**Six-axis robot arm for emptying bins**

**Who needs it**
- Machine shops and forges that still empty bins of loose parts by hand.
- They want one floor-mounted industrial arm with a camera-guided gripping tool that finds, lifts and places the parts.

**What it must do**
- Carry 60 kg at the flange, tool included, centred up to 150 mm ahead of the flange and 180 mm off its axis. Carry 35 kg more on the arm.
- Reach 2,033 mm from the base axis to the wrist centre.
- Joint speeds from base to flange: 128, 102, 128, 260, 245 and 322°/s.
- Turn 370° at the base.
- Repeat a position within ±0.1 mm.
- Grip parts 20 to 45 mm wide and up to 3 kg, and push the gripper at least 140 mm forward into a bin.
- Keep its pose and its part if power or air fails.
- Stop safely if a main joint runs into its end of travel at full speed and load, with only exchangeable parts spent.

**Fits and limits**
- Floor plate: six M20 threads and two 20 mm pins on a 650 mm circle.
- Tool face: ISO 9409-1-100-6-M8.
- Supply: 400 V three-phase through a separate cabinet, 24 V, Ethernet, 6 bar air.
- At most 850 kg complete. Moved by fork truck, with tynes of 160 × 60 mm set up to 1.1 m apart between centres.
- Indoor use in dust and coolant mist, two shifts.

**Business**
- 600 a year.
- Works cost up to €35,000 with the tool, without the cabinet.

**Our shop and suppliers**
- We mill, turn, grind, cut gears, work sheet, weld, paint and assemble. Suppliers cover castings, forgings, extrusions, mouldings, heat treatment, plating, electronics and drive parts.

The designer's answer:

**What 60 kg at full stretch demands**

1. **Load cases.** The load's centre lies up to √(320² + 180²) = 367 mm from the wrist centre, since the flange is 170 mm ahead of it. Its weight alone puts 60 × 9.81 × 2.05 m = 1.2 kNm on the shoulder. With the arm's own mass and 35 kg on the arm I estimate 3.1 kNm there and 1.3 kNm at the elbow. The crash cases add the energy of links and motors at full speed.

2. **A jointed arm, not a gantry.** A gantry over the same circle spans more than 4 m and needs columns outside it, so it cannot stand on one floor plate. The arm's lengths are 350 mm out to the shoulder, 850 mm to the elbow, then 820 mm along and 145 mm up to the wrist: 350 + 850 + √(820² + 145²) = 2,033 mm.

3. **No counterbalance.** A gas spring would relieve the shoulder but adds mass and a part to service. The drive is rated for 3.9 kNm against 3.1, so it holds the arm alone.

**Keeping weight away from the hand**

4. **Wrist motors behind the elbow.** Three 6 kg motors at the wrist would load the elbow with 18 × 9.81 × 0.83 = 147 Nm. Behind the elbow they pull about 67 Nm the other way. The price is three coaxial shafts through the forearm, with belts and bevel gears in the wrist.

5. **Iron inboard, aluminium outboard.** Base, column and link arm are ductile iron; arm housing and wrist are A356, at well under half the density. The link is a hollow box with 8 mm walls. Treated as a 232 × 217 mm box at its waist, it sees about 20 MPa at the shoulder's 10 kNm peak, so stiffness matters more than strength.

**Six drives and what they hold**

6. **Reducers.** The main joints use cycloidal reducers, which bring their own main bearings. The wrist uses strain wave gears with crossed roller bearings, for low play in little length. The suppliers must confirm the bearings' tilting loads.

| Joint | Motor × ratio, before losses | Needed | Rated / peak |
|---|---|---|---|
| A1 base | 18 Nm × 149 | acceleration only | 2,100 / 6,200 Nm |
| A2 shoulder | 27 × 171 | about 3,100 | 3,900 / 10,000 |
| A3 elbow | 14 × 141 | about 1,300 | 1,570 / 3,900 |
| A4 | 5 × 90 | 60 × 9.81 × 0.367 = 216 | 340 / 850 |
| A5 | 5 × 101 | 216 | 345 / 740 |
| A6 | 5 × 80 | 60 × 9.81 × 0.18 = 106 | 170 / 400 |

   The wrist rows count the load only. One motor type serves all three wrist joints, which helps the cost aim.

7. **A hollow base joint.** A motor on the base axis would block the cables. It stands 140 mm aside and drives through a 21:91 gear pair. An 80 mm tube with a 70 mm bore carries the 38 mm cable bundle up the centre.

**Stopping a runaway arm**

8. **More than one turn.** A fixed stop cannot allow 370°. A pin under the column tips a 388 mm rocker on to one of two polyurethane buffers, 12° either way, so the base turns to ±187°. I estimate 2.4 kJ at full speed. Buffers of Ø90 would take 2.6 kJ, only 8% more than an estimate, so they are Ø95 and specified for 2.9 kJ.

9. **Shoulder and elbow stops that fold.** The shoulder brings an estimated 1.81 kJ. At 4 J/cm³, solid polyurethane needs about Ø85 × 80 mm, and the gap between reducer flange and link is 83 mm, too little for it. A steel tube under a Ø50 polyurethane cap folds instead and does not throw the arm back. With a 1.8 mm wall, 50 kN over 37 mm would take 1.85 kJ, a margin of only 2%. The force grows with about the 1.5th power of the wall, so 2 mm gives 58.6 kN and 2.17 kJ. The cap alone takes slow touches. The elbow has smaller tubes with a 1.55 mm wall, rated 0.93 kJ against 0.77; 1.4 mm would take 0.8.

**Cables that follow every joint**

10. **Inside where possible.** Between the connector box and the column, 1,350 mm of harness makes a loose turn in the base, which takes up the twist of A1 on an acetal liner. The elbow's and wrist's motor cables run on through the hollow link. Supply, network and air climb outside to a junction box on the arm.

11. **One hose loop for the wrist.** A 1,580 mm loop ends on a stay behind the flange, so it follows A4 and A5 only. Three thin lines follow A6.

**Reaching into the bin**

12. **Tool.** A guided air cylinder pushes the gripper out by 160 mm. The fingertips close from 50 to 18 mm. At 600 N a jaw and a friction of 0.1, they hold 120 N; a 3 kg part at three times its weight needs 88 N. A second cylinder is ready for another tool.

**Making 600 a year**

- Large housings: sand cast, with cores for the hollows. Patterns suit this volume and the cost aim; dies of this size would not pay, and weldments need far more handwork. Walls carry draft, and mostly seats and joint faces are machined; the wrist housing, a plain ring, is turned all over.
- Shafts, trunnion, flange, stop pin and crush tubes: turned; seal tracks and close seats are ground where needed.
- Pinions and centre wheel: hobbed and case-hardened.
- Sheet covers, tray, pocket plates and gaskets: laser-cut, so changes need no tooling.
- Fork pockets: box section and plate, welded.
- Tool frame, beams and rails: bar, plate and extrusion, drilled or milled and anodised.
- Bought: motors, reducers, ground spiral bevel gears, belts, bearings, seals, buffers, camera, cylinders, gripper, valves and enclosure.

**Assembly and service**

1. Fit buffers, rocker and cable tube to the base.
2. Bolt the A1 reducer and stop pin to the column, lower them on and screw up from below. Add liner, tray and motor.
3. Fit the shoulder stops, reducer and motor, then the link arm.
4. Build the arm housing with its elbow drive aside, and bolt it to the link.
5. Build the wrist on a bench, slide it in and bolt it from behind the arm's nose flange. Add belts and rear motors.
6. Fit covers, connector box, fork pockets and junction box, and lay the main harness. Fit the tool and its lines, close the boxes and zero the axes.

Service parts come off simply: one screw holds the stop pin, one each crush tube, and a hatch opens to the rear belts.

**Check against the brief**

- Payload: static torques are within rating; to be tested.
- Reach: met, 2,033 mm.
- Speeds: to be tested. The ratios ask for about 2,900 to 4,300 rpm from the motors. Raising the full 3.1 kNm at 102°/s takes 5.5 kW, over the shoulder motor's rated 4.9, so its short-time torque at that speed must be checked first.
- Base turn: met, 370° in use.
- Repeatability: to be tested.
- Part width: met, 18 to 50 mm at the tips for 20 to 45. Forward stroke: met, 160 mm against 140. Part mass: to be tested; the sum above holds with air on.
- Power or air failure: all six joints have brakes and a spring backs the grip; to be tested. Holding 3 kg at a friction of 0.1 takes 147 N a jaw, which the gripper's maker must confirm for the spring alone.
- Crash: missed until the link arm's lugs are settled. The tubes and the base's buffers have a margin of about 20% each over the estimates, at the cost of a harder blow, and are to be tested. More length would cut into the joints' travel, where the caps already stand at its ends. The rocker's surface may see over 780 MPa, while tempered 42CrMo4 of its thickness yields at about 650 MPa, so it may bend and need changing. Blocks, screws and lugs need inspection afterwards, as sharp corners may yield locally. The lugs are cast on the link arm, which must not be spent, so their corners need larger radii before release. The stress in them and in the wall under them has to be worked out at the tubes' peak force, 116 kN at the shoulder and 72 kN at the elbow. One tube from each lot of bar must be crushed.
- Mass: to be weighed; stated as 770 kg, which I estimate from the parts' volumes. That is only 9% inside 850, so not shown yet.
- Fork truck: missed until the balance is worked out. Tyne size and spacing are met, with openings of 188 × 88 mm, 984 mm between centres. The tynes must enter from behind and stop short of the conduit, about 250 mm ahead of the right pocket; a 12.7 mm plate welded across each pocket's front end sees to that, not the driver. The centre of gravity with the arm folded has to be worked out before release and any lift, and the pockets lengthened if it lies beyond their ends. Then the balance is to be tested.
- Floor plate: met, six 22 mm holes for M20 and two 20 mm pin bores on 650 mm. Tool face: met, six M8 on 100 mm, 63 mm pilot, 8 mm pin. Supply: met, with connections for 400 V, 24 V, Ethernet and 6 bar air.
- Dust and mist: seals on outputs and boxes; to be tested.
- Two shifts: not shown; the lives of reducers, bearings and belts have to be worked out.
- Cost: not costed; parts and labour must be summed against €35,000 before release. Sand castings, laser-cut sheet and the shared wrist motor serve it.

Other weak spots: near the ends of A3, A4 and A6 the hoses flex about twice as sharply as long life wants. This stays open: their loops and holders must give wider bends before release, or the buyer must be asked whether cells can keep away from those ends. The large milled spigot seats have only 0.04 mm of play and must be gauged one by one. The model doesn't have the lugs' larger radii yet, nor longer fork pockets, should the balance ask for them.

design.py (build123d, millimetres) builds the pieces and their assembly, and ends with product, the parts list, where each made piece names the folder of its shop programs. Its other words: bodies: what moves as one, the first standing still; joins: how the copies of a body hold; joints: a tree, each at 0 in the pose drawn; stops: copies that meet at the end of a range; couples: gears, screws, belts and cables; followers: pushed along until they touch; order: each copy with the way it comes from, and how far; show: about six seconds of the product at work; stands: false if it is held, hung or bolted down; mounted: what a wall, door or bench holds; pushed: stays until it is moved on; yearly: how many are made in a year; spec: the ratings, loads, sizes and flows of such a product; drives: what moves each axis; tools: tool points with their payload; harnesses: wires and cables with their ends, holds and runs, cut to length. Part 1 of 6:

FILE: design.py
"""Six-axis industrial arm, 60 kg payload and 2,033 mm reach, with a bin-picking tool.

Each link has its own frame: X ahead or along the link, Y to the robot's left, Z up.
"""

import math
from bisect import bisect
from collections import defaultdict
from contextlib import contextmanager
from dataclasses import dataclass
from functools import cache
from itertools import accumulate

from build123d import *


# ---------------------------------------------------------------- axes
SHOULDER_X, SHOULDER_Z = 350, 815
LINK_LENGTH = 850
FOREARM, FOREARM_RISE = 820, 145
HAND = 170
POSE = {"A1": 45, "A2": -98, "A3": 124, "A4": -36, "A5": 47, "A6": 101}
LIMITS = {"A1": (-185, 185), "A2": (-135, 35), "A3": (-120, 158), "A4": (-350, 350), "A5": (-119, 119), "A6": (-350, 350)}
# A1, A2, A3 and A5 have buffered stops beyond these limits; A4 and A6 have the controller's only
SPEEDS = {"A1": 128, "A2": 102, "A3": 128, "A4": 260, "A5": 245, "A6": 322}
PAYLOAD = 60

# ---------------------------------------------------------------- standards
PITCH = {3: 0.5, 4: 0.7, 5: 0.8, 6: 1, 8: 1.25, 10: 1.5, 12: 1.75, 16: 2}  # ISO 261
TAP_DRILL = {3: 2.5, 4: 3.3, 5: 4.2, 6: 5, 8: 6.8, 10: 8.5, 12: 10.2, 16: 14}
CLEAR = {3: 3.4, 4: 4.5, 5: 5.5, 6: 6.6, 8: 9, 10: 11, 12: 13.5, 16: 17.5, 20: 22}  # ISO 273
HEAD = {3: (5.5, 2.5), 4: (7, 3), 5: (8.5, 4), 6: (10, 5), 8: (13, 6), 10: (16, 8), 12: (18, 10), 16: (24, 14)}  # ISO 4762: head, key
FINE = 1.5  # pitch of oil plugs and glands
BEARINGS = {"629": (9, 26, 8), "6000": (10, 26, 8), "6201": (12, 32, 10), "3202": (15, 35, 15.9), "6004": (20, 42, 12), "6204": (20, 47, 14),
            "6907": (35, 55, 10), "6916": (80, 110, 16), "6819": (95, 120, 13)}  # ISO 15: bore, outside, width
WIDE_CLEARANCE = ("6201", "6004")  # C3: inside a pulley both their rings are tight
SHAFT_CLIPS = {10: (9.6, 1), 12: (11.5, 1), 20: (19, 1.2), 35: (33, 1.5)}  # DIN 471: groove, thickness
BORE_CLIPS = {26: (27.2, 1.2), 32: (33.7, 1.2), 42: (44.5, 1.75), 47: (49.5, 1.75), 55: (58, 2)}  # DIN 472
CLIP_PLAY = 0.1
NEEDLES = {"Needle bearing": ("HK1210", 12, 16, 10), "Sealed needle bearing": ("HK1214-2RS", 12, 16, 14)}  # DIN 618: bore, outside, width
WRIST_SEALS = {"Cross shaft seal": (28, 47, 7), "Sleeve seal": (25, 42, 7), "Middle tube seal": (26, 34, 4), "Axle seal": (14, 18, 3),
               "Centre shaft seal": (12, 16, 3)}  # shaft, seat, width
SHIM_T = 0.5  # DIN 988; behind each bevel gear lies the one, from 0.2 to 1, that gives the least play
SHIMS = {12: (12.1, 18, SHIM_T), 20: (20.1, 28, SHIM_T)}
WASHER, END_WASHER = (6.4, 12, 1.6), (5.3, 14, 1.5)  # ISO 7089, and for a shaft's end
DOWELS = {"Dowel pin": (8, 20), "Small dowel pin": (6, 20), "Rocker pin": (16, 80)}  # ISO 2338
DIAMOND_PIN = (6, 20, 2)  # diameter, length, width of its two lands
DOWEL_SLEEVE = (13, 18, 20)
SEALING_WASHER = (8.2, 14, 1)  # DIN 7603
LOCK_WASHER = (6.4, 11, 0.7)  # DIN 6798 A, without its teeth
LEAD_IN = 0.5
SEAL_LEAD, SEAL_ANGLE = 2, 30  # the lead-in that an O-ring or a seal passes
SEAL_FLARE = SEAL_LEAD * math.tan(math.radians(SEAL_ANGLE))
HUB_PLAY = 0.015  # comes off a shaft where a keyed hub slides on by hand (g6)
SLIP = 0.04  # comes off every spigot
PRESS = 0.04  # goes on where a made piece is pressed on
SEATS = {9: 0.01, 10: 0.01, 12: 0.011, 15: 0.012, 20: 0.014, 32: 0.016, 35: 0.018, 42: 0.016}  # interference of a bearing ring that turns with its seat (k6, m5, N7)
DRAFT = 1.5
IRON_STOCK, ALLOY_STOCK = 4, 3
DRILL_POINT, JIG_POINT, REAMER_SHORT = 140, 118, 0.6

X, Y, Z = Vector(1, 0, 0), Vector(0, 1, 0), Vector(0, 0, 1)


@dataclass(frozen=True)
class Key:
    """Parallel key: how deep it lies in its shaft, and how far the hub's keyway rises over the bore."""
    width: int
    height: int
    length: int
    sunk: float
    rise: float


SHAFT_KEY, MOTOR_KEY, MAIN_KEY = Key(4, 4, 16, 2.5, 1.8), Key(6, 6, 32, 3.5, 2.8), Key(10, 8, 36, 5, 3.3)  # DIN 6885-1, for 12, 19 and 32
TUBE_KEY, SHORT_KEY = Key(5, 3, 16, 1.9, 1.3), Key(5, 3, 12, 1.9, 1.3)  # DIN 6885-3, the low form that a tube's wall takes


def key_for(d):
    return {12: SHAFT_KEY, 19: MOTOR_KEY, 32: MAIN_KEY}.get(d, TUBE_KEY)


@dataclass(frozen=True)
class Cycloid:
    """Two-stage cycloidal reducer; z runs from the carrier's face toward the motor. Rings are (count, circle, thread);
    notch is the angle at which the case is ordered with a zero notch."""
    body: float
    flange: float
    flange_from: float
    flange_to: float
    length: float
    carrier: float
    bore: float
    case_ring: tuple
    carrier_ring: tuple
    module: float
    sun: int
    planet: int
    cam: float
    throw: float
    pin: float
    kg: float
    notch: float = 0
    pins: int = 40

    @property
    def pin_circle(self):
        return self.carrier + 24

    @property
    def crank_circle(self):
        return self.module * (self.sun + self.planet)

    @property
    def levels(self):
        """Where the discs begin and end, the carrier ends, and the planets begin and end."""
        return [round(share * self.length) for share in (0.26, 0.63, 0.83, 0.85, 0.97)]


@dataclass(frozen=True)
class StrainWave:
    """Strain wave gear with its crossed roller bearing; z runs from the output face toward the input.
    way is the bore in the cup's floor; hub and bore are the wave generator's."""
    body: float
    flange: float
    flange_from: float
    flange_to: float
    length: float
    spigot: float
    output: float
    proud: float
    cup: float
    way: float
    hub: float
    bore: float
    case_ring: tuple
    output_ring: tuple
    ratio: int
    kg: float


@dataclass(frozen=True)
class Servo:
    """Servo motor with an IEC 60072 flange at z = 0; the shaft points to -z and the sockets stand on +y.
    A short one leaves its whole body to the stator, and has its brake under the cap."""
    side: float
    length: float
    cap: float
    foot: float
    spigot: float
    circle: float
    screw: int
    shaft: float
    shaft_length: float
    bearing: tuple
    rating: str
    kg: float
    short: bool = False

    @property
    def body(self):
        return self.length - self.cap

    @property
    def shield(self):
        """Where the wall that holds the rear bearing begins."""
        return self.body - self.bearing[2] - 4

    @property
    def levels(self):
        """Where the stator begins and ends, and the brake begins and ends."""
        brake = self.body if self.short else self.shield - self.side / 6
        return self.foot + 12, min(brake, self.shield) - 6, brake, brake + self.side / 6

    @property
    def tail(self):
        """The face that carries the resolver."""
        return max(self.body, self.levels[3])


# ---------------------------------------------------------------- drives
A1_GEAR = Cycloid(340, 400, 88, 116, 138, 270, 84, (16, 372, 12), (12, 220, 16), 1.5, 72, 60, 46, 2, 10, 74)
A2_GEAR = Cycloid(328, 370, 88, 119, 135, 256, 0, (24, 349, 12), (12, 196, 16), 1.5, 20, 85, 62, 2, 10, 66, -90)
A3_GEAR = Cycloid(245, 284, 85, 103, 115, 184, 0, (16, 265, 10), (12, 140, 12), 1.25, 18, 63, 42, 1.5, 7, 28, 90)
A4_GEAR = StrainWave(150, 178, 22, 40, 66, 130, 120, 6, 100, 32, 42, 35, (20, 164, 6), (12, 78, 8), 80, 6.4)
A5_GEAR = StrainWave(138, 168, 10, 55, 66, 130, 116, 4, 100, 26, 18, 12, (20, 152, 6), (12, 92, 8), 100, 6.8)
A6_GEAR = StrainWave(126, 150, 28, 44, 54, 104, 100, 5, 80, 0, 18, 12, (16, 138, 5), (12, 78, 6), 80, 4)
A1_MOTOR = Servo(192, 240, 58, 20, 180, 215, 12, 32, 44, (35, 72, 17), "3.8 kW 18 Nm", 24)
A2_MOTOR = Servo(192, 276, 58, 20, 180, 215, 12, 32, 44, (35, 72, 17), "4.9 kW 27 Nm", 30)
A3_MOTOR = Servo(192, 186, 58, 20, 180, 215, 12, 32, 44, (35, 72, 17), "2.8 kW 14 Nm", 17, short=True)
WRIST_MOTOR = Servo(96, 190, 44, 10, 80, 100, 6, 19, 50, (20, 47, 14), "1.1 kW 5 Nm", 6)
SOCKET_RISE, SOCKET_REACH = 26, 30
A1_MODULE, A1_PINION, A1_WHEEL = 2.5, 21, 91
A1_OFFSET = A1_MODULE * (A1_PINION + A1_WHEEL) / 2
WHEEL_Z, WHEEL_T, WHEEL_BORE, WHEEL_RING = 480, 25, 100, (6, 120, 8)
PINIONS = {"A1": (A1_MODULE, A1_PINION, 62, 92), "A2": (A2_GEAR.module, A2_GEAR.sun, 72, 90),
           "A3": (A3_GEAR.module, A3_GEAR.sun, 150, 165)}  # module, teeth, and where these begin and end from the motor's flange
PRESSURE_ANGLE, BACKLASH = 20, 0.12
FLAT, WAVE_T, WAVE_HUB = 1.2, 16, 14  # a wave generator: depth of the flat that drives it, its width and its hub's length
CORD, THIN_CORD = 3, 2  # O-rings
BUFFERS = {"A1": (95, 100, 12, 16), "A5": (20, 8, 6, 8)}  # diameter, height, thread and length of the stud
BUFFER_CAPS, CAP_END, CAP_SHORT = {"A2": 50, "A3": 40}, 5, 0.5  # the buffers of A2 and A3 are caps over steel tubes: diameter, thickness of the end, gap to the block
CAP_GRIP = 1  # a cap's bore is so much smaller than its tube
CRUSH_TUBES = {"A2": (44, 2, 50), "A3": (35, 1.55, 40)}  # diameter, wall, length
CRUSH_FLOOR, CRUSH_SCREW = 3, (10, 20)  # a tube folds until its cap reaches this screw's head
CRUSH_RATINGS = {"A2": "at least 2.17 kJ in 37 mm, at most 116 kN, once", "A3": "at least 0.93 kJ in 27 mm, at most 72 kN, once"}

# ---------------------------------------------------------------- base
FOOT_D, FOOT_H, ANCHOR_CIRCLE = 696, 24, 650
COVER_D, COVER_FROM, COVER_TO, COVER_T = 604, 40, 466, 1.52
COVER_SEAT_TOP = 62
BASE_TOP, BASE_DECK = 330, 28
DUCT_X, DUCT_W, DUCT_TOP = 322, 176, 275
BOX_W, BOX_H, BOX_DEPTH, BOX_Z, BOX_FLOOR = 210, 190, 130, 162, 10
WINDOW_D, ENTRY_D, ENTRY_RING = 90, 126, (4, 110, 6)
TUBE_D, TUBE_BORE, TUBE_COLLAR, TUBE_COLLAR_H, TUBE_LAND = 80, 70, 90, 6, 18
DRAIN_AT, DRAIN_D, DRAIN_Z, DRAIN_RING = (58, 0), 8, 314, (12, 2)
ROCKER_X, ROCKER_Z, ROCKER_T, ROCKER_L, ROCKER_SWING, ROCKER_FOOT = 228, 90, 31.75, 370, 12, 40  # trailing stop of A1
A1_BUFFER_X, A1_BUFFER_ARM = 200, 200  # where its buffers stand: ahead of A1, and over the pivot
HORN_R, HORN_WALL = 287, 11  # the hollow buttresses that carry them
ANVIL, ANVIL_Y, ANVIL_TOP = (28, 86, 6), 111, 206  # a rib under each buffer, on which the rocker goes solid at 25 degrees
STOP_PIN_X, STOP_PIN_D, STOP_PIN_OUT, STOP_PIN_SUNK = -238, 50, 72, 60  # under the column, it trails the rocker
STOP_PIN_NOSE = (32, 20)  # the cone that lies flat on the rocker at the buffer's full stroke
A1_GAUGE, POST_TOP = (280, -80), 462  # radius and angle of the zeroing cartridge, and the notch under it

# ---------------------------------------------------------------- column
DISC_D, DISC_FROM, DISC_TO = 630, 472, 488
DRUM_R, DRUM_RECESS = 192, 276
CROWN_Z, EYE_Y = SHOULDER_Z + DRUM_R - 1, 84  # the flat along the top of the drum, and the lifting eye on it
COLUMN_WALL, DECK_Z = 8, 570
A2_MOTOR_Y = 22
FLANK_X = (-330, -70, 130, 360, 600)
FLANKS = [(430, (-125, -235, -190, -75, -45), (105, 255, 255, 190, 70)),  # z, right flank's y, left flank's y
          (560, (-130, -200, -125, -56, -48), (125, 218, 213, 165, 90)),
          (680, (-140, -178, -72, -52, -50), (145, 198, 186, 150, 104)),
          (830, (-150, -165, -58, -52, -50), (165, 188, 172, 145, 110)),
          (1030, (-150, -155, -54, -52, -50), (175, 185, 168, 143, 110))]
POCKET_PAD_Y = 275
POCKET_BOLTS = [(0, 668), (-125, 668), (-125, 608)]
POCKET_BOSS, POCKET_LUG, POCKET_WEB, POCKET_EYE_Y = 46, (48, 44, 9), 28, 222
POCKET_W, POCKET_H, POCKET_L, POCKET_WALL = 200, 100, 250, 6
POCKET_AT = (-45, 492, 694)
A2_STOP_R, A2_STOPS, A2_STOP_TOE = 219, (-72, 172), 10  # the blocks are turned in, so that the lug lies flat on a buffer at its full stroke
CABLE_PORT, PORT_D, PORT_Y = (62, 606), 50, 170

# ---------------------------------------------------------------- link arm
LINK_Y, LINK_SEAT, LINK_FLANGE = 178, 5, 24
LINK_PARTING, LINK_WALL = 214, 8
LINK_ROWS = [(-165, 165, 294), (-70, 165, 334), (0, 165, 356), (120, 146, 382), (250, 126, 396), (450, 116, 400), (620, 118, 392),
             (740, 132, 376), (850, 146, 352), (930, 146, 324), (996, 146, 280)]  # x, half width, outer face
A2_LUG_SIDE = [(160, -210), (160, -107), (232, -119, 70), (275, -156), (275, -210)]  # the stop lug, seen from the front
A2_LUG_FOOT, A3_LUG = [(190, 24), (177, 6), (164, -3)], (-6.5, 22)  # height and flare; flanks of the elbow's lug
A3_LUG_BACKING = [(520, -LINK_Y), (610, -199), (760, -199), (760, -LINK_Y)]  # doubles the wall under that lug, seen from the front
LINK_MOUTHS, GAUGE_Y = (262, 202), 150

# ---------------------------------------------------------------- arm
ARM_SIDE, ARM_WALL = 80, 11
ARM_ROWS = [(-176, -14, 200, 58, 4), (-110, -72, 222, 70, 4), (0, -128, 232, 73, 4), (100, -100, 232, 73, 3.6), (200, -6, 230, 74, 2.9),
            (300, 48, 226, 76, 2.3), (380, 67, 223, 78, 2), (445, 67, 223, 78, 2)]  # x, underside, top, half width, fullness
NOSE_X, NOSE_D, NOSE_FLANGE, NOSE_BORE = 455, 184, 18, 136
NOSE_RING, NOSE_NECK = (16, 171, 6), 158  # the wrist's screws, which go in from behind, and where their seat begins
CASE_FRONT, CASE_FLOOR, CASE_RIM = -158, -186, -240
CASE_LEFT, CASE_RIGHT, CASE_LOW, CASE_TOP = 218, -76, -34, 220
CASE_SWELL = [(55, 34, 157, 113, 217, -28), (202, 6, 180, 139, 205, -16), (215, -10, 172, 138, 188, 0)]  # y, how far it stands ahead, its two creases, top, underside
RAIL_PAD_Z, RAIL_PADS = 243, {-90: (-54, 42), 60: (-20, 42), 230: (-50, 20)}  # x: right and left end
SADDLE_X, SADDLE_Y, SADDLE_Z = 375, 62, 208
A3_STOP_R, A3_STOP = 180, (sum(LIMITS["A3"]) + sum(A3_LUG)) / 2  # the stop block stands midway in the arc that the lug leaves free
A3_STOP_TOE, A3_STOP_BACK = 16, 15  # where the lug stands at a buffer's full stroke, and how far behind that the buffer's seat lies
A3_STOP_SIDES, A3_BUFFER_R = (154, 199), 178  # from the axis, along a buffer's seat
STOP_HOLDER, STOP_POST = (14, 72), 60  # the motor conduit's holder stands on the block, behind the lower buffer's seat
REAR_PORT = (-12, 36)
GROMMET_D, GROMMET_L, GROMMET_LIP = 54, 14, (64, 4)  # in the arm's port
HATCH_AT, HATCH_W, HATCH_H, HATCH_T = (-207, CASE_LEFT - 2, 90), 60, 164, 1.52

# ---------------------------------------------------------------- wrist
BELT_PITCH, BELT_W, PULLEY_TEETH, A4_PULLEY_TEETH = 5, 15, 32, 36  # HTD 5M
A4_SPAN, A5_SPAN, A5_CHEEK_SPAN, A6_CHEEK_SPAN = 182.5, 145, 202.5, 145  # belts of 535, 450, 580 and 460
IDLERS, IDLER_THROW = {"A5": (-105, -5.5), "A6": (-70, 17.8)}, 2.5  # rollers on eccentrics, which take up 2 of belt each way
MOTOR_SHIFT = 3  # the A4 and A5 motors slide so far each way along their belts
A4_MOTOR_Z = FOREARM_RISE - math.sqrt(A4_SPAN ** 2 - A5_SPAN ** 2)
MOTOR_PADS = {"A4": (14, A5_SPAN, A4_MOTOR_Z), "A5": (45, A5_SPAN, FOREARM_RISE), "A6": (83, 0, FOREARM_RISE)}  # height, y, z
BEVEL_MODULE, BEVEL_TEETH, BEVEL_FACE, BEVEL_SPIRAL, BEVEL_BACK, BEVEL_D = 1.5, 26, 7, 35, 36, 40.5
FORK_ROOT, FORK_SEAT = -260, -256
FORK_ROWS = [(-268, -77, 77, 77, 2), (-225, -80, 83, 79, 2), (-170, -87, 104, 80, 2.3), (-110, -92, 118, 80, 3.3), (-50, -92, 119, 81, 5),
             (0, -92, 119, 83, 6)]  # x, right, left, half height, fullness
CHEEK_R, CHEEK_TAIL_R, CHEEK_RIM = 70, 52, 14
CHEEK_HUB, CHEEK_IN, CHEEK_FLOOR, CHEEK_OUT = -59, -77, -83, -96
BELT_COVER_ROWS = [(-2, 0, 0, 0), (11, 1.8, 1.6, 0), (22, 8, 5, 0), (31, 20, 12, 0), (38, 36, 23, 2), (43, 50, 35, 18), (46, 62, 45, 56)]  # height, inset at nose and tail, shortening
COVER_SEAT = 16  # of its screws
THIN_IN, THIN_OUT, THIN_R, THIN_BORE = 100, 118, 85, 70
CROTCH, CROTCH_FALL, CROTCH_W, CROTCH_R = -96, 0.52, 150, 61  # a round scoop falls back above and below, so that the hand can fold
FORK_PAD, FORK_PAD_TOP = (72, 30, 7, (-190, 4)), 82
SWIVEL_LUG, SWIVEL_LUG_TOP, SWIVEL_LUG_W, SWIVEL_LUG_Y = 112, 90, 24, (-30, 0, 8)  # on the drum's back: angle from the flange, radius, width, ends and parting
FORK_ROOM = [(-230, 0, 112, 112, 50), (-180, 8, 140, 118, 48), (-138, 15, 156, 118, 44), (-118, 15, 150, 44, 18)]  # x, middle, width, height, radius
SWIVEL_R, SWIVEL_END, NECK_D = 87, -57, 148
A6_FACE, A5_GAUGE = 146, 65
TRUNNION_PILOT, TRUNNION_RING = 50, (6, 65, 5)
PULLEY_FLANGE, PULLEY_FACE, RIM_D, RIM_BORE = 1.5, 15.5, 56, 20.1
GROOVE_W, GROOVE_DEPTH, PITCH_LINE, BELT_BACK = 3.3, 2.2, 0.57, 1.7  # HTD 5M
CHEEK_BEARING = 78
REAR_BEARING, SPLICE_X, NOSE_BEARING = -180, 30, -115
TUBE_FLOAT = 3  # the outer tube's rear bearing and pulley are free so far each way
BOSS_FACE = REAR_BEARING - TUBE_FLOAT

# ---------------------------------------------------------------- dress pack
CONDUIT_D, HOSE_D, BUNDLE_D, LINES_D = 42, 48, 38, 15
CLAMP_EARS, GUIDE_PLAY = {CONDUIT_D: 80, BUNDLE_D: 110}, 6
HOLDER_RISE, BALL_H = {LINES_D: 20, CONDUIT_D: 32, HOSE_D: 40}, 24
GLAND_THREADS = {CONDUIT_D: 50, HOSE_D: 63}
JBOX_L, JBOX_W, JBOX_H, JBOX_T, JBOX_X = 340, 280, 128, 3, -20
JLID_H, JSEAL_T = 24, 2
JBOX_SLEEVE, JBOX_RUBBER, JBOX_WASHER = (6.4, 10, 4), (10, 18, 1.2), (6.4, 18, 1.6)  # the sleeve takes a screw's preload, and only the rubber presses the floor
RAIL_W, RAIL_H, RAIL_FROM = 45, 50, -170
BEAM_L, BEAM_W = 210, 50
REAR_PAD, MIDDLE_PAD, FRONT_PAD = RAIL_PADS
RAILS = {"Box rail": (-32, SADDLE_X - BEAM_W / 2, (REAR_PAD, FRONT_PAD), -9),  # y, front end, its pads, and how far the box's screws stand off its middle
         "Short rail": (20, 120, (REAR_PAD, MIDDLE_PAD), 9)}
BEAM_PLATE, BEAM_PLATE_T, BEAM_PLATE_AT = (32, 48, 2), 7.94, (-8, -63)
HOSE_GUIDE = (13, 94)
HOSE_HOLDERS = {"beam": ("Swivel holder", 72, 184), "wrist": ("Wrist swivel holder", 13, -44)}  # tilt and turn at which each ball joint is locked
HIGH_HOLDER_TURN = 45  # the link arm's upper clamp leans to the rear, where the conduit goes when the arm folds back
STAY_T, STAY_REACH, STAY_SCREWS = 6.35, 127, slice(7, 10)  # it lies under three of the A6 reducer's screws
NECK_CLIP_X, NECK_CLIP_TURN, WALL_CLIP = 88, -10, (84, 72)
GLAND_Z, FRONT_GLAND_Y = 68, 47
ELBOW_Y, ELBOW_Z, ELBOW_R, ELBOW_LEG, ELBOW_BEND = 84, 90, 36, 10, 45

# ---------------------------------------------------------------- tool
FLANGE_D, FLANGE_RING, FLANGE_PILOT, FLANGE_PIN = 125, (6, 100, 8), 63, 8  # ISO 9409-1-100-6-M8
ADAPTER_T, ADAPTER_NECK, ADAPTER_L = 14, 80, 112
FRAME_FROM, FRAME_TO, FRAME_W, FRAME_TOP, FRAME_WALL = 60, 345, 120, 100, 12
SLIDE_FROM, SLIDE_W, SLIDE_T, SLIDE_STROKE, GUIDE_Y = 115, 110, 48, 160, 42
YOKE_T, GRIPPER_PLATE_T = 12, 12
SPARE_Z, SLIDE_BAR_FROM, SLIDE_BAR_H = 96, 165, 24  # the spare stem passes over the gripper
GRIPPER_L, GRIPPER_T, GRIPPER_H, JAW_STROKE, JAW_Y = 192, 72, 72, 16, 57
FINGER_L, FINGER_T = 100, 25.4
HOOD_FROM, HOOD_TO, HOOD_Y, HOOD_W, HOOD_TOP = 198, 332, 26, 76, 188
DECK_T = 6.35


# ================================================================ features
def facing(origin, way, x=None):
    """The plane at origin that looks along way."""
    way = Vector(way)
    return Plane(origin, x_dir=x or (Y if abs(way.X) > 0.99 else X if abs(way.X) < 0.01 else way.cross(Y if abs(way.Y) < 0.01 else Z)), z_dir=way)


def polar(radius, angle, about=(0, 0)):
    return (about[0] + radius * math.cos(math.radians(angle)), about[1] + radius * math.sin(math.radians(angle)))


def ring(count, circle, _thread=None, start=None):
    """Even spots on a circle, half a step off the X axis unless start is given."""
    return [polar(circle / 2, (180 / count if start is None else start) + 360 * k / count) for k in range(count)]


def grid(across, along, about=(0, 0)):
    return [(about[0] + i * across / 2, about[1] + j * along / 2) for i, j in ((-1, -1), (1, -1), (1, 1), (-1, 1))]


def area(corners):
    return sum(a[0] * b[1] - b[0] * a[1] for a, b in zip(corners, [*corners[1:], corners[0]])) / 2


def outline(corners):
    """Sketch through corners (x, y) or (x, y, radius)."""
    corners = corners if area(corners) > 0 else corners[::-1]
    with BuildSketch() as sketch:
        Polygon(*[c[:2] for c in corners], align=None)
        for radius in dict.fromkeys(c[2] for c in corners if len(c) == 3 and c[2]):
            fillet([v for v in sketch.vertices() if any(c[2:] == (radius,) and math.dist((v.X, v.Y), c[:2]) < 1e-6 for c in corners)], radius)
    return sketch.sketch


def panel(width, height, radius=0, about=(0, 0)):
    return outline([(*c, radius) for c in grid(width, height, about)])


def disc(d, about=(0, 0)):
    with BuildSketch() as sketch:
        with Locations(about):
            Circle(d / 2)
    return sketch.sketch


def key_shape(length, width):
    with BuildSketch() as key:
        SlotOverall(length, width)
    return key.sketch


def hexagon(flats):
    return outline(ring(6, flats / math.cos(math.radians(30)), start=0))


def egg(front, back, span):
    """Two circles, radius front at the origin and radius back at x = -span, with their common tangents."""
    angle = 90 + math.degrees(math.asin((front - back) / span))
    with BuildSketch() as sketch:
        with BuildLine():
            nose = CenterArc((0, 0), front, -angle, 2 * angle)
            tail = CenterArc((-span, 0), back, angle, 360 - 2 * angle)
            Line(nose @ 1, tail @ 0)
            Line(tail @ 1, nose @ 0)
        make_face()
    return sketch.sketch


def drafted(back, front, half):
    """Plan of a wall across X that thins both ways from the parting."""
    lean = half / 50
    return outline([(back, 0), (back + lean, -half), (front - lean, -half), (front, 0), (front - lean, half), (back + lean, half)])


def broken(profile, edge=LEAD_IN):
    """A turned profile with a chamfer on each square outside corner."""
    profile, out = profile if area(profile) > 0 else profile[::-1], []
    for before, here, after in zip([profile[-1], *profile], profile, [*profile[1:], profile[0]]):
        a, b = Vector(here) - Vector(before), Vector(after) - Vector(here)
        size = min(edge, round(min(a.length, b.length) / 3, 1))
        if here[0] and size and a.normalized().cross(b.normalized()).Z > 0.99:
            out += [tuple(Vector(here) + step.normalized() * size)[:2] for step in (-a, b)]
        else:
            out.append(here)
    return out


def led_in(profile, *mouths):
    """A turned profile with a seal's lead-in at each corner (diameter, z)."""
    out = []
    for before, (r, z), after in zip([profile[-1], *profile], profile, [*profile[1:], profile[0]]):
        if (2 * r, z) in mouths:
            out += [(r + math.copysign(SEAL_FLARE, a - r), z) if b == z else (r, z + math.copysign(SEAL_LEAD, b - z)) for a, b in (before, after)]
        else:
            out.append((r, z))
    return out


def sleeve(bore, outside, start, end):
    return [(bore / 2, start), (outside / 2, start), (outside / 2, end), (bore / 2, end)]


def steps(start, *lengths):
    """Profile along a shaft or bore from z = start; each length is (diameter, z where it ends)."""
    out = []
    for d, end in lengths:
        out += [(d / 2, start), (d / 2, end)]
        start = end
    return out


def turn(profile, on=Plane.XY, mode=Mode.ADD):
    """Revolves (radius, z) corners about the plane's normal."""
    revolve(Plane(on.origin, on.x_dir, -on.y_dir) * outline(profile), Axis(on.origin, on.z_dir), mode=mode)


def cut_out(sketch, *holes):
    """A flat blank; holes are (diameter, spots)."""
    with BuildSketch() as blank:
        add(sketch)
        for d, spots in holes:
            with Locations(*spots):
                Circle(d / 2, mode=Mode.SUBTRACT)
    return blank.sketch


def pad(sketch, start, end, on=Plane.XY, mode=Mode.ADD, draft=0):
    """Extrudes a sketch between two heights over a plane; with draft it narrows toward the end."""
    way = on.z_dir * math.copysign(1, end - start)
    faces = [f if f.normal_at().dot(way) > 0 else -f for f in (on.offset(start) * sketch).faces()]
    extrude(faces, abs(end - start), dir=way, taper=draft, mode=mode)


def stack(sections, on=Plane.XY, mode=Mode.ADD, ruled=True):
    """Lofts through (height, sketch) sections over a plane."""
    loft([on.offset(height) * sketch.face() for height, sketch in sections], ruled=ruled, mode=mode)


def drafted_slab(back, front, right, left, on=Plane.XY):
    """Trims to a block whose sides lean in both ways from the parting."""
    stack([(z, panel(front - back - abs(z) / 25, left - right - abs(z) / 25, 0, ((back + front) / 2, (right + left) / 2))) for z in (-100, 0, 100)], on, Mode.INTERSECT)


@dataclass
class Holes:
    """Holes that go in from a plane. thread: length tapped M d; sink: (diameter, height) of a counterbore above the plane; fine: with the pitch of a plug;
    jig: made on the drill press, whose drills are more pointed and whose reamers go to the bottom."""
    on: Plane
    spots: list
    d: float
    depth: float = 0
    thread: float = 0
    through: bool = False
    sink: tuple = None
    reamed: bool = False
    fine: bool = False
    jig: bool = False

    @property
    def pitch(self):
        return FINE if self.fine else PITCH.get(self.d, 0)

    @property
    def drill(self):
        if self.fine:
            return self.d - FINE
        return TAP_DRILL[self.d] if self.thread else round(self.d - self.reamed * (0.5 if self.d > 13 else 0.2), 1)

    @property
    def deep(self):
        return self.depth or self.thread + (0 if self.through else 3 * self.pitch)

    @property
    def places(self):
        return [self.on.location * Pos(*spot) for spot in self.spots]

    def solids(self):
        wide, high = self.sink or (self.d, 2)
        sized = self.thread or self.deep - REAMER_SHORT * (self.reamed and not self.through and not self.jig)
        lengths = [(wide, 0)] * bool(self.sink) + [(self.d, -sized)] + [(self.drill, -self.deep)] * (sized < self.deep)
        tip = 0 if self.through else self.drill / 2 / math.tan(math.radians((JIG_POINT if self.jig else DRILL_POINT) / 2))
        with BuildPart(mode=Mode.PRIVATE) as hole:
            turn([(0, high), *steps(high, *lengths), *[(self.drill / 2, -self.deep)] * (self.jig and self.reamed), (0, -self.deep - tip)])
        return [place * hole.part for place in self.places]


@dataclass
class Cut:
    """A milled face, pocket or bore: all above the plane, up to height, inside a sketch or a diameter. A fit has a lead-in at that height."""
    name: str
    on: Plane
    shape: object
    height: float
    fit: bool = False
    under: float = 0  # an undercut, reached past this diameter
    seal: bool = False  # a seal passes its mouth

    @property
    def lead(self):
        """Depth and width of the lead-in."""
        return (SEAL_LEAD, SEAL_FLARE) if self.seal else (LEAD_IN, LEAD_IN)

    def solids(self):
        with BuildPart(mode=Mode.PRIVATE) as room:
            if self.fit:
                r, (deep, wide) = self.shape / 2, self.lead
                turn([(0, 0), (r, 0), (r, self.height - deep), (r + wide, self.height), (0, self.height)])
            else:
                pad(disc(self.shape) if isinstance(self.shape, (int, float)) else self.shape, 0, self.height)
        return [self.on.location * room.part]


def machine(features):
    add([solid for feature in features.values() for solid in feature.solids()], mode=Mode.SUBTRACT)


def clip_groove(on, bore):
    """DIN 472 groove whose near flank is the plane."""
    groove, thick = BORE_CLIPS[bore]
    return Cut("circlip groove", on, groove, thick + CLIP_PLAY, under=bore)


def section(x, y0, y1, z0, z1, upper, lower, mid):
    """Outline across X, widest at height mid, with draft both ways; upper and lower say how full it is (2: an ellipse)."""
    y, half, edges = (y0 + y1) / 2, (y1 - y0) / 2, []
    for high, power in ((z1 - mid, upper), (z0 - mid, lower)):
        lean = min(math.tan(math.radians(DRAFT)) * abs(high), 0.6 * half)
        turns = [k * math.pi / 400 for k in range(401)]
        rise = [abs(math.sin(t)) ** (2 / power) if 0 < k < 400 else 0 for k, t in enumerate(turns)]
        fine = [(y + (half - lean * r) * math.copysign(abs(math.cos(t)) ** (2 / power), math.cos(t)), mid + high * r) for t, r in zip(turns, rise)]
        run = [0, *accumulate(math.dist(a, b) for a, b in zip(fine, fine[1:]))]
        points = [Vector(x, *fine[0])]
        for k in range(1, 12):
            i = bisect(run, run[-1] * k / 12) - 1
            share = (run[-1] * k / 12 - run[i]) / (run[i + 1] - run[i])
            points.append(Vector(x, *fine[i]) * (1 - share) + Vector(x, *fine[i + 1]) * share)
        ways = [Vector(0, -lean, way * high).normalized() * (run[-1] / 12) for way in (1, -1)]
        edges.append(Edge.make_spline([*points, Vector(x, *fine[-1])], ways, parameters=list(range(13)), scale=False))
    return Wire(edges)


def even(rows, count):
    """Rows at even steps, on curves that pass through the given rows and never overshoot them."""
    gaps = [math.hypot(b[0] - a[0], max(abs(v - u) for u, v in zip(a[1:5], b[1:5]))) for a, b in zip(rows, rows[1:])]
    rates = [[(v - u) / h for u, v in zip(a, b)] for a, b, h in zip(rows, rows[1:], gaps)]
    slopes = [rates[0], *([2 * p * q / (p + q) if p * q > 0 else 0 for p, q in zip(a, b)] for a, b in zip(rates, rates[1:])), rates[-1]]
    out = []
    for i in range(count):
        s, k = i * sum(gaps) / (count - 1), 0
        while k < len(gaps) - 1 and s > gaps[k]:
            s, k = s - gaps[k], k + 1
        t, h = s / gaps[k], gaps[k]
        out.append([(1 + 2 * t) * (1 - t) ** 2 * a + t * (1 - t) ** 2 * h * p + t * t * (3 - 2 * t) * b + t * t * (t - 1) * h * q
                    for a, b, p, q in zip(rows[k], rows[k + 1], slopes[k], slopes[k + 1])])
    return out


def sculpt(rows, count, on=Plane.XY, mode=Mode.ADD):
    """Lofts a smooth body through rows of section()."""
    add(Solid.make_loft([on * section(*row) for row in even(rows, count)]), mode=mode)


def blend(part, radius):
    """Fillets the seam that the last feature made."""
    fillet(part.edges(Select.NEW), radius)


def tapped(on, thread, length, sink=None, through=False):
    return Holes(on, [(0, 0)], thread, thread=length, sink=sink, through=through)


def oil_holes(on, depth, thread=0, spots=((0, 0),), sink=None):
    """For screw plugs M12 x 1.5, DIN 906 and DIN 908."""
    return Holes(on, spots, 12, depth, thread or depth, through=True, sink=sink, fine=True)


def zero_slot(on, radius):
    """Across a rim, on +y. With the joint at zero, a gauge blade drops into this slot and the one on the next link."""
    return Cut("zeroing slot", on.offset(-6), key_shape(14, 4).moved(Pos(0, radius + 4) * Rot(0, 0, 90)), 6)


def zero_notch(on):
    """The hollow whose lowest point a cartridge's pin finds."""
    return Holes(on, [(0, 0)], 6, 0.5)


def bosses(holes):
    """Takes out of a core what backs threads in a thin wall."""
    for hole in holes.values():
        turn([(0, 8), (22, 8), (13, 1 - hole.deep), (0, 1 - hole.deep)], hole.on, Mode.SUBTRACT)


def top(z):
    return Plane.XY.offset(z)


def under(z):
    return facing((0, 0, z), -Z)


SIDE = Plane.XZ  # sketches seen from the robot's right: x ahead, y up, heights toward -Y


# ================================================================ base
DUCT_FACE = facing((-DUCT_X, 0, BOX_Z), -X, -Y)
BOX_SCREWS = grid(116, 130)
COVER_SCREW_Z, HOOP_Z, HOOP_T, HOOP_H = 51, 421, 6, 30
COVER_SCREWS = [half + a for half in (0, 180) for a in (-82, -45, 45, 82)]
HOOP_SCREWS = (-45, 45)
ROCKER = facing((ROCKER_X, 0, ROCKER_Z), X)
EARS_L, ROCKER_HEEL = DOWELS["Rocker pin"][1], 18
POST_D, POST_PIN = 20, (16, 26)
TRAY_D, TRAY_Z, LINER_T, TRAY_SCREWS = 480, 9, 2, ring(5, 456, start=0)


def radial(radius, angle, z):
    return facing((*polar(radius, angle), z), (*polar(1, angle), 0), Z)


def leaning(way):
    """The rocker's frame where it lies on the buffer at +y (way 1) or -y."""
    return Pos(ROCKER.origin) * Rot(-way * ROCKER_SWING, 0, 0)


A1_BUFFER_SEATS = {way: Plane(leaning(way) * facing((A1_BUFFER_X - ROCKER_X, way * (ROCKER_T / 2 + BUFFERS["A1"][1]), A1_BUFFER_ARM), Y * -way).location) for way in (-1, 1)}


@cache
def horns(wall, low, high):
    """The buttresses either side of the rocker; with a wall, the room inside them."""
    def plan(z):
        seat = A1_BUFFER_SEATS[1].origin
        face, back = seat.Y + (z - seat.Z) * math.tan(math.radians(ROCKER_SWING)) + 1.5 * wall, 138 + (BASE_TOP - z) / 30 - 1.3 * wall
        return outline([(50, face - 124), (147, face, 10), (300, face), (300, back + 237), (20, back)])

    with BuildPart() as horn:
        stack([(z, plan(z)) for z in (low, high)])
        turn([(0, 0), *((HORN_R - wall + flare, z) for flare, z in ((6, 0), (4, COVER_SEAT_TOP - 1), (0, COVER_SEAT_TOP + 10), (-5, BASE_TOP))), (0, BASE_TOP)], mode=Mode.INTERSECT)
    return [horn.part, horn.part.mirror(Plane.XZ)]


@cache
def base_skin():
    seat, high, low = COVER_D / 2 + 3, BASE_TOP + LINK_SEAT + IRON_STOCK, -IRON_STOCK
    with BuildPart() as base:
        turn([(0, low), (FOOT_D / 2, low), (FOOT_D / 2 - 1, FOOT_H + 2, 6), (seat + 1, COVER_FROM + 2), (seat, COVER_SEAT_TOP), (286, COVER_SEAT_TOP, 4),
              (284, 28, 8), (198, 30, 25), (155, 290, 40), (153, high), (0, high)])
        pad(panel(200, DUCT_W, 12, (-DUCT_X + 90, 0)), 10, DUCT_TOP, draft=1)  # cable duct
        pad(panel(EARS_L + 14, 46, 8, (ROCKER_X - 5, 0)), 20, ROCKER_Z + 24, draft=DRAFT)  # ears of the trailing stop
        add(horns(0, 20, BASE_TOP - 12))
        for way in (1, -1):
            pad(panel(*ANVIL, (ROCKER_X, way * ANVIL_Y)), 20, ANVIL_TOP, draft=1)
        pad(disc(38, polar(*A1_GAUGE)), 20, COVER_SEAT_TOP + IRON_STOCK, draft=2)  # boss of the zeroing post
        for angle in (-90, 90):  # ribs to the anchors
            stack([(20, panel(130, 15, 0, (227, 0))), (58, panel(130, 13, 0, (225, 0))), (215, panel(12, 8, 0, (158, 0)))], Plane.XY.rotated((0, 0, angle)))
    return base.part


@cache
def base_room():
    ceiling = BASE_TOP - BASE_DECK - 2
    with BuildPart() as room:
        turn([(0, -50), (290, -50), (292, -IRON_STOCK), (288, 15, 6), (187, 17, 30), (142, ceiling, 10), (33, ceiling), (31, BASE_TOP + 60), (0, BASE_TOP + 60)])
        pad(panel(200, DUCT_W - 22, 8, (-DUCT_X + 116, 0)), -IRON_STOCK, DUCT_TOP - 12, draft=1)
        add(horns(HORN_WALL, 0, ceiling - 2))
        for at in TRAY_SCREWS:
            pad(disc(28, at), 18, TRAY_Z - 2, mode=Mode.SUBTRACT, draft=5)
    return room.part


@cache
def base_casting():
    return base_skin() - base_room()


BASE_CUTS = {
    "sole": Cut("sole", under(0), FOOT_D + 24, 6),
    "screws": Holes(under(BASE_TOP - BASE_DECK), ring(*A1_GEAR.carrier_ring), CLEAR[16], BASE_DECK + 1, through=True, sink=(28, 4)),
    "tray": Holes(under(TRAY_Z), TRAY_SCREWS, 6, thread=10, sink=(32, 3)),
    "top": Cut("top face", top(BASE_TOP + LINK_SEAT), 330, 10),
    "seat": Cut("carrier seat", top(BASE_TOP), A1_GEAR.carrier, LINK_SEAT, fit=True),
    "collar": Cut("seat of the cable tube", top(BASE_TOP - TUBE_COLLAR_H), TUBE_COLLAR, TUBE_COLLAR_H, fit=True),
    "way": Cut("cable way", top(BASE_TOP - BASE_DECK - 3), TUBE_D, BASE_DECK + 3 - TUBE_COLLAR_H),
    "cover": Cut("cover seat", top(COVER_FROM), SlotArc(CenterArc((0, 0), COVER_D / 2 + 11, -156, 312), 22), 24),
    "anchors": Holes(top(FOOT_H), ring(6, ANCHOR_CIRCLE), CLEAR[20], FOOT_H, through=True, sink=(38, 18)),
    "pins": Holes(top(FOOT_H), [polar(ANCHOR_CIRCLE / 2, a) for a in (0, 120)], 20, FOOT_H, through=True, sink=(38, 18), reamed=True),
    "duct": Cut("duct face", DUCT_FACE, panel(DUCT_W + 50, 260, 0, (0, 20)), 14),
    "window": Cut("cable window", DUCT_FACE.offset(-23), WINDOW_D, 23),
    "box": Holes(DUCT_FACE, BOX_SCREWS, 8, thread=22, through=True),
    "slot": Cut("slot for the rocker", top(ROCKER_Z - ROCKER_HEEL - 8), panel(ROCKER_FOOT + 1, 76, 0, (ROCKER_X, 0)), 52),
    "rocker": Holes(ROCKER.offset(EARS_L / 2), [(0, 0)], DOWELS["Rocker pin"][0], EARS_L + 15, through=True, reamed=True),
    **{f"buffer {way}": tapped(seat, BUFFERS["A1"][2], 17, through=True) for way, seat in A1_BUFFER_SEATS.items()},
    "post": Holes(top(COVER_SEAT_TOP), [polar(*A1_GAUGE)], POST_PIN[0], POST_PIN[1] + 3, sink=(30, 5), reamed=True, jig=True),
    "oil way": Holes(top(BASE_TOP - 0.8 * DRAIN_RING[1]), [DRAIN_AT], DRAIN_D, 14, sink=(DRAIN_RING[0] + 2 * DRAIN_RING[1], 2)),
    "drain": Holes(facing((153, 0, DRAIN_Z), X), [(0, 0)], 12, 153 - DRAIN_AT[0] + 4, 14, fine=True, jig=True),  # behind the front cover
    **{f"cover {a}": tapped(radial(COVER_D / 2, a, COVER_SCREW_Z), 6, 10) for a in COVER_SCREWS}}


def make_base_frame():
    with BuildPart() as base:
        add(base_casting())
        machine(BASE_CUTS)
    return base.part


TRAY_BLANK = cut_out(disc(TRAY_D), (CLEAR[6], TRAY_SCREWS))


def make_cable_tray():  # keeps the harness's loose turn off the floor
    with BuildPart() as tray:
        extrude(TRAY_BLANK, COVER_T)
    return tray.part


def make_tray_liner():  # the loose turn glides on it as A1 turns
    with BuildPart() as liner:
        extrude(TRAY_BLANK, LINER_T)
    return liner.part

def rocker_blank():
    """Upright, seen along its swing. The column's stop pin tips it over either way on to a buffer, so that A1 turns more than once round, to 187 each way.
    It is so long that its nose still stands 30 over the pin's tip when the buffer is spent and it lies on the iron."""
    foot = ROCKER_FOOT / 2 + 2.5
    return outline([(-foot, -ROCKER_HEEL, 3), (foot, -ROCKER_HEEL, 3), (foot, 40, 30), (32, A1_BUFFER_ARM - 40, 30), (32, ROCKER_L, 5), (-22, ROCKER_L, 5), (-22, 305, 30),
                    (-56, A1_BUFFER_ARM + 40, 10), (-56, A1_BUFFER_ARM - 40, 10), (-foot, 40, 30)])


ROCKER_CUTS = {**{way: Cut("flank of the foot", top(-1), panel(30, 80, 11, (way * (ROCKER_FOOT / 2 + 15), 0)), ROCKER_T + 2) for way in (1, -1)},
               "pin": Holes(facing((ROCKER_FOOT / 2, 0, ROCKER_T / 2), X), [(0, 0)], DOWELS["Rocker pin"][0] + 0.03, ROCKER_FOOT, through=True, reamed=True)}


def make_stop_rocker():
    with BuildPart() as rocker:
        extrude(rocker_blank(), ROCKER_T)
        machine(ROCKER_CUTS)
    return rocker.part


POST_L = POST_TOP - COVER_SEAT_TOP
ZEROING_POST = [(0, -POST_PIN[1]), *steps(-POST_PIN[1], (POST_PIN[0] + PRESS, 0), (POST_D, POST_L)), (0, POST_L)]
POST_CUTS = {"notch": zero_notch(top(POST_L))}


def make_zeroing_post():
    with BuildPart() as post:
        turn(broken(ZEROING_POST))
        machine(POST_CUTS)
    return post.part


COVER_ARC, COVER_NOTCH = 179.5, (25, DUCT_TOP + 4)


def make_base_cover(rear):
    with BuildPart() as cover:
        for arc, high, mode in [(COVER_ARC, COVER_TO, Mode.ADD)] + [(2 * COVER_NOTCH[0], COVER_NOTCH[1], Mode.SUBTRACT)] * rear:
            revolve(Plane.XZ.rotated((0, 0, -arc / 2)) * outline(sleeve(COVER_D, COVER_D + 2 * COVER_T, COVER_FROM, high)), Axis.Z, arc, mode=mode)
        with Locations(*[radial(COVER_D / 2, a, z) for angles, z in ((COVER_SCREWS[:4], COVER_SCREW_Z), (HOOP_SCREWS, HOOP_Z)) for a in angles]):
            Cylinder(CLEAR[6] / 2, 8, mode=Mode.SUBTRACT)
    return cover.part


HOOP_ARC = 104
HOOP_CUTS = {a: tapped(radial(COVER_D / 2, a, 0), 6, HOOP_T + 0.1, through=True) for a in HOOP_SCREWS}


def make_cover_hoop():  # bridges a seam of the cover and keeps its upper edge round
    with BuildPart() as hoop:
        revolve(Plane.XZ.rotated((0, 0, -HOOP_ARC / 2)) * outline(sleeve(COVER_D - 2 * HOOP_T, COVER_D, -HOOP_H / 2, HOOP_H / 2)), Axis.Z, HOOP_ARC)
        machine(HOOP_CUTS)
    return hoop.part


CABLE_TUBE = [(TUBE_BORE / 2, -TUBE_COLLAR_H), *steps(-TUBE_COLLAR_H, (TUBE_COLLAR + 2 * PRESS, 0), (A1_GEAR.bore - 2 * SLIP, TUBE_LAND), (TUBE_D, DECK_Z - BASE_TOP - 1)),
              (TUBE_BORE / 2, DECK_Z - BASE_TOP - 1)]  # its collar is shut in under the reducer's carrier


def make_cable_tube():
    with BuildPart() as tube:
        turn(broken(CABLE_TUBE, 1))
        o_ring_groove(A1_GEAR.bore, TUBE_LAND / 2)
    return tube.part


LID_SCREWS = grid(BOX_W - 24, BOX_H - 24)
EARTH_AT, LUG_T = (76, -30), 1  # earth screw and the ring under it
POWER_SEAT = facing((0, BOX_H / 2 - 3.5, 88), Y)
POWER_SCREWS = grid(103, 32)  # heavy-duty socket, size 16 B
BOX_CUTS = {
    "back": Cut("back face", under(0), panel(BOX_W + 30, BOX_H + 30), 7),
    "rim": Cut("rim", top(BOX_DEPTH), panel(BOX_W + 30, BOX_H + 30), 5),
    "lid": Holes(top(BOX_DEPTH), LID_SCREWS, 6, thread=14),
    "screws": Holes(under(0), BOX_SCREWS, CLEAR[8], BOX_FLOOR, through=True),
    "entry": Holes(under(0), ring(*ENTRY_RING, start=0), 6, thread=BOX_FLOOR, through=True),
    "earth": Holes(under(0), [(EARTH_AT[0], -EARTH_AT[1])], 6, thread=BOX_FLOOR, through=True),
    "seat": Cut("socket seat", POWER_SEAT, panel(126, 56, 10), 5),
    "mouth": Cut("socket opening", POWER_SEAT.offset(-12), panel(88, 36, 7), 12),
    "socket": Holes(POWER_SEAT, POWER_SCREWS, 4, thread=10, through=True)}


@cache
def connector_box_casting():
    with BuildPart() as box:
        pad(panel(BOX_W, BOX_H, 14), BOX_FLOOR, BOX_DEPTH + ALLOY_STOCK, draft=1)
        pad(panel(BOX_W, BOX_H, 14), BOX_FLOOR, -ALLOY_STOCK, draft=2)
        stack([(z, outline([(i * (BOX_W / 2 - a), j * (BOX_H / 2 - b), 8) for i, j in grid(2, 2) for a, b in ((wall, wall + 22), (wall + 22, wall))[::round(i * j)]]))
               for z, wall in ((BOX_FLOOR, 12), (BOX_DEPTH + 4, 9.5))], mode=Mode.SUBTRACT)
        pad(disc(WINDOW_D), -4, BOX_FLOOR + 1, mode=Mode.SUBTRACT, draft=3)
    return box.part


def make_connector_box():
    with BuildPart() as box:
        add(connector_box_casting())
        machine(BOX_CUTS)
    return box.part


LID_T, GASKET_T = 4.76, 1
BOARD_W, BOARD_H, BOARD_T, BOARD_Y, BOARD_LIFT = 140, 96, 1.6, 2, 8
BOARD_HOLES = grid(BOARD_W - 10, BOARD_H - 10)
BOARD_PLUGS = {"data": (-56, -30), **{axis: (32 * (k % 3 - 1) + 10, 39 if k < 3 else -39) for k, axis in enumerate(POSE)}}
DATA_NETS = ["+24V", "GND", "RS485_A", "RS485_B"]
LID_SOCKETS = {"data": (-48, -64, 20), "supply": (-14, -64, 16), "net": (16, -64, 16), "air": (46, -64, 16)}  # x, y, thread
LID_CUTS = {"standoffs": Holes(top(LID_T), [(x, y + BOARD_Y) for x, y in BOARD_HOLES], 3, thread=LID_T, through=True)}


LID_BLANK = cut_out(panel(BOX_W - 4, BOX_H - 4, 12), (CLEAR[6], LID_SCREWS), *[(d + 0.4, [(x, y)]) for x, y, d in LID_SOCKETS.values()])
GASKET_BLANK = cut_out(panel(BOX_W - 4, BOX_H - 4, 12) - panel(BOX_W - 20, BOX_H - 20, 30), (CLEAR[6], LID_SCREWS))


def make_connector_lid():
    with BuildPart() as lid:
        extrude(LID_BLANK, LID_T)
        machine(LID_CUTS)
    return lid.part


def make_lid_gasket():
    with BuildPart() as gasket:
        extrude(GASKET_BLANK, GASKET_T)
    return gasket.part


ENTRY_FLANGE = cut_out(disc(ENTRY_D), (CLEAR[6], ring(*ENTRY_RING, start=0)))
ENTRY_GASKET_BLANK = ENTRY_FLANGE - disc(WINDOW_D)


def make_entry_gasket():
    with BuildPart() as gasket:
        extrude(ENTRY_GASKET_BLANK, GASKET_T)
    return gasket.part


def resolver_nets(axis):
    """Four twisted pairs, and the screen."""
    return [f"{axis}_{signal}_{side}" for signal in ("EXC", "SIN", "COS") for side in "PN"] + [f"{axis}_TEMP", "GND", "GND"]


def make_resolver_board():
    with BuildPart() as board:
        extrude(cut_out(panel(BOARD_W, BOARD_H), (3.2, BOARD_HOLES)), BOARD_T)
    return board.part


# ================================================================ rotating column
SHOULDER = (SHOULDER_X, SHOULDER_Z)
DRUM = facing((SHOULDER_X, 0, SHOULDER_Z), -Y)
A1_SEAT_Z = BASE_TOP + A1_GEAR.flange_to
A2_SEAT = LINK_Y + LINK_SEAT - A2_GEAR.flange_to
GEAR_ROOF, FILLER_X, FILLER_Y = 538, -26, 67
CHEST_SLOPE, CHEST_FOOT, BACK_SLOPE, TAIL = 50, (182, 440), 42, (-276, 640)
STOP_SCREWS = ring(2, 28, start=0)
STOP_BOSS, STOP_THREAD = panel(58, 30, 12), 33
EAR_W, EAR_L, EAR_IN, EAR_BACK = 100, 94, 20, 24  # the seat of an A2 stop block, and how far its middle lies toward the axis and behind the screws
INPUT_SEAL, TUBE_SEAL = (60, 80, 10), (TUBE_D, 96, 10)  # DIN 3760
DECK_FLANGE = (CLAMP_EARS[BUNDLE_D] + 16, TUBE_D + 6)  # the harness's clamp covers the cable tube


def stop_seat(on, radius, angle, way=1, toe=0):
    """Where a stop block stands on a joint's face: x is radial, and the buffer looks along -y; toe turns it toward the axis."""
    return Plane(on.location * Rot(0, 0, angle) * Pos(radius, 0) * Rot(0, 0, 90 - (90 + toe) * way))


def sleeve_seats(on, jig=True):
    """Dowel sleeves round a stop block's screws take the blow in shear."""
    return Holes(on, STOP_SCREWS, DOWEL_SLEEVE[1], DOWEL_SLEEVE[2] / 2 + 1, reamed=True, jig=jig)


def stop_ear(way, grow=0):
    return panel(EAR_W + 2 * grow, EAR_L + 2 * grow, 14 + grow, (-way * EAR_IN, EAR_BACK))


A2_STOP_SEATS = {way: stop_seat(DRUM.offset(A2_SEAT), A2_STOP_R, angle, way, A2_STOP_TOE) for angle, way in zip(A2_STOPS, (-1, 1))}
COLUMN_BOSSES = {"flank holder": tapped(facing((10, 228, 526), Y), 8, 14, sink=(24, 10), through=True),
                 "chest holder": Holes(facing((356, 0, 547), -Z, Y), [(0, 0)], 8, 24, 14, through=True, sink=(32, 10))}


def column_profile(inset):
    """Side view: the chest swells up to the drum, and the hollow back sweeps down to the tail."""
    radius, tail, foot = DRUM_R - inset, (TAIL[0] + inset, TAIL[1] - 0.7 * inset), (CHEST_FOOT[0] - 2.2 * inset, CHEST_FOOT[1])
    chest, back = polar(radius, CHEST_SLOPE - 90, SHOULDER), polar(radius, 90 + BACK_SLOPE, SHOULDER)
    with BuildSketch() as profile:
        with BuildLine():
            drum = ThreePointArc(chest, polar(radius, 45, SHOULDER), back)
            TangentArc(back, tail, tangent=drum % 1)
            Polyline(tail, (tail[0], foot[1]), foot)
            TangentArc(chest, foot, tangent=-(drum % 0))
        make_face()
        fillet(profile.vertices().sort_by_distance((*tail, 0))[0], 100 - inset)
    return profile.sketch


def column_plan(right, left, inset):
    with BuildSketch() as plan:
        with BuildLine():
            a = Spline(*[(x, y + inset) for x, y in zip(FLANK_X, right)])
            b = Spline(*[(x, y - inset) for x, y in zip(FLANK_X, left)][::-1])
            Line(a @ 1, b @ 0)
            Line(b @ 1, a @ 0)
        make_face()
    return plan.sketch


@cache
def column_body(inset):
    with BuildPart() as body:
        stack([(y, column_profile(inset + abs(y) / 40)) for y in (-300, 0, 300)], SIDE)
        stack([(z, column_plan(right, left, 1.1 * inset)) for z, right, left in FLANKS], mode=Mode.INTERSECT, ruled=False)
        flanks = body.faces().sort_by(SortBy.AREA)[-2:]
        fillet([e for f in flanks for e in f.edges() if e.center().Z > CHEST_FOOT[1] + 5], 24 - inset)
        split(bisect_by=top(DISC_TO if inset else DISC_FROM + 8))
    return body.part


def motor_well(grow):
    return egg(82 + grow, 131 + grow, A1_OFFSET - 1).moved(Pos(5, 0))


@cache
def column_skin():
    face, floor = A2_SEAT + IRON_STOCK, A2_MOTOR_Y + IRON_STOCK
    with BuildPart() as flange:
        turn(sleeve(0, A1_GEAR.flange + 2, BASE_TOP, DISC_TO))
        pad(drafted(A1_SEAT_Z - 6, DISC_TO - 4, 210), -210, 210, Plane.ZY, Mode.INTERSECT)
    with BuildPart() as table:
        turn([(0, DISC_FROM - 6), (DISC_D / 2, DISC_FROM - 6, 13), (DISC_D / 2, DISC_TO + 7, 13), (0, DISC_TO + 7)])
        pad(drafted(DISC_FROM - 3, DISC_TO + 4, 320), -320, 320, Plane.ZY, Mode.INTERSECT)
    with BuildPart() as column:
        add(column_body(0))
        turn([(0, -floor), (DRUM_RECESS / 2 - 3, -floor, 5), (DRUM_RECESS / 2 + 3, -240), (0, -240)], DRUM, Mode.SUBTRACT)
        fillet([e for e in column.edges(Select.NEW) if e.center().Y > 100], 8)
        pad(outline([*((y, CROWN_Z - abs(y) / 40) for y in (-300, 0, 300)), (0, CROWN_Z + 20)]), SHOULDER_X - 40, SHOULDER_X + 40, Plane.YZ, Mode.SUBTRACT)
        add([flange.part, table.part])
        turn([(0, 20), (188, 20), (186, face), (0, face)], DRUM)
        for way, seat in A2_STOP_SEATS.items():  # ears for the stop blocks, which run out into the drum
            stack([(-A2_SEAT - 46, panel(18, 44, 8, (-way * 46, 16))), (-A2_SEAT, stop_ear(way, 1.8)), (IRON_STOCK, stop_ear(way))], seat)
        turn([(0, face), (200, face), (270, 200), (0, 200)], DRUM, Mode.SUBTRACT)  # room for the reducer's flange
        for way in (1, -1):  # for each fork pocket a round boss, and two lugs with a rib between them
            for shape in (disc(POCKET_BOSS, POCKET_BOLTS[0]), *(panel(*POCKET_LUG, at) for at in POCKET_BOLTS[1:]), panel(POCKET_WEB, 40, 0, (POCKET_BOLTS[1][0], 638))):
                pad(shape, way * 110, way * (POCKET_PAD_Y + IRON_STOCK), SIDE, draft=1.2)
        turn([(0, -16), (13, -16), (12, 2), (0, 2.5)], COLUMN_BOSSES["chest holder"].on)
        pad(panel(20, 20, 5), DRUM_R - 3, DRUM_R + 3, facing(DRUM.origin, X.rotate(Axis.Y, 12)), draft=30)
        pad(panel(104, 68, 30, CABLE_PORT), 70, PORT_Y + IRON_STOCK, SIDE, draft=DRAFT)
        turn([(0, 1), (148, 1, 12), (152, face + 1), (0, face + 1)], DRUM, Mode.SUBTRACT)  # oil room
        for at in ring(4, A2_MOTOR.circle):  # bosses that keep the motor's threads out of the oil
            pad(disc(28, at), 0, 8, DRUM, draft=10)
    return column.part


@cache
def column_prints():
    """Where the core comes out of the column: the motor well, the gear room's mouth and the cable ports."""
    with BuildPart() as prints:
        stack([(545, motor_well(0)), (900, motor_well(4)), (915, motor_well(-68))])
        for way in (1, -1):  # blunts the well's rear rim
            pad(panel(60, 90, 6, (TAIL[0] + 16, DECK_Z + 73)), 0, way * 72, SIDE, draft=DRAFT)
        turn([(0, 370), (165, 390), (165, 468), (124, 496), (0, 496)])
        turn([(0, -250), (PORT_D / 2 - 2, -250), (PORT_D / 2 + 4, 0), (PORT_D / 2 - 2, 250), (0, 250)], facing((CABLE_PORT[0], 0, CABLE_PORT[1]), Y))
    return prints.part
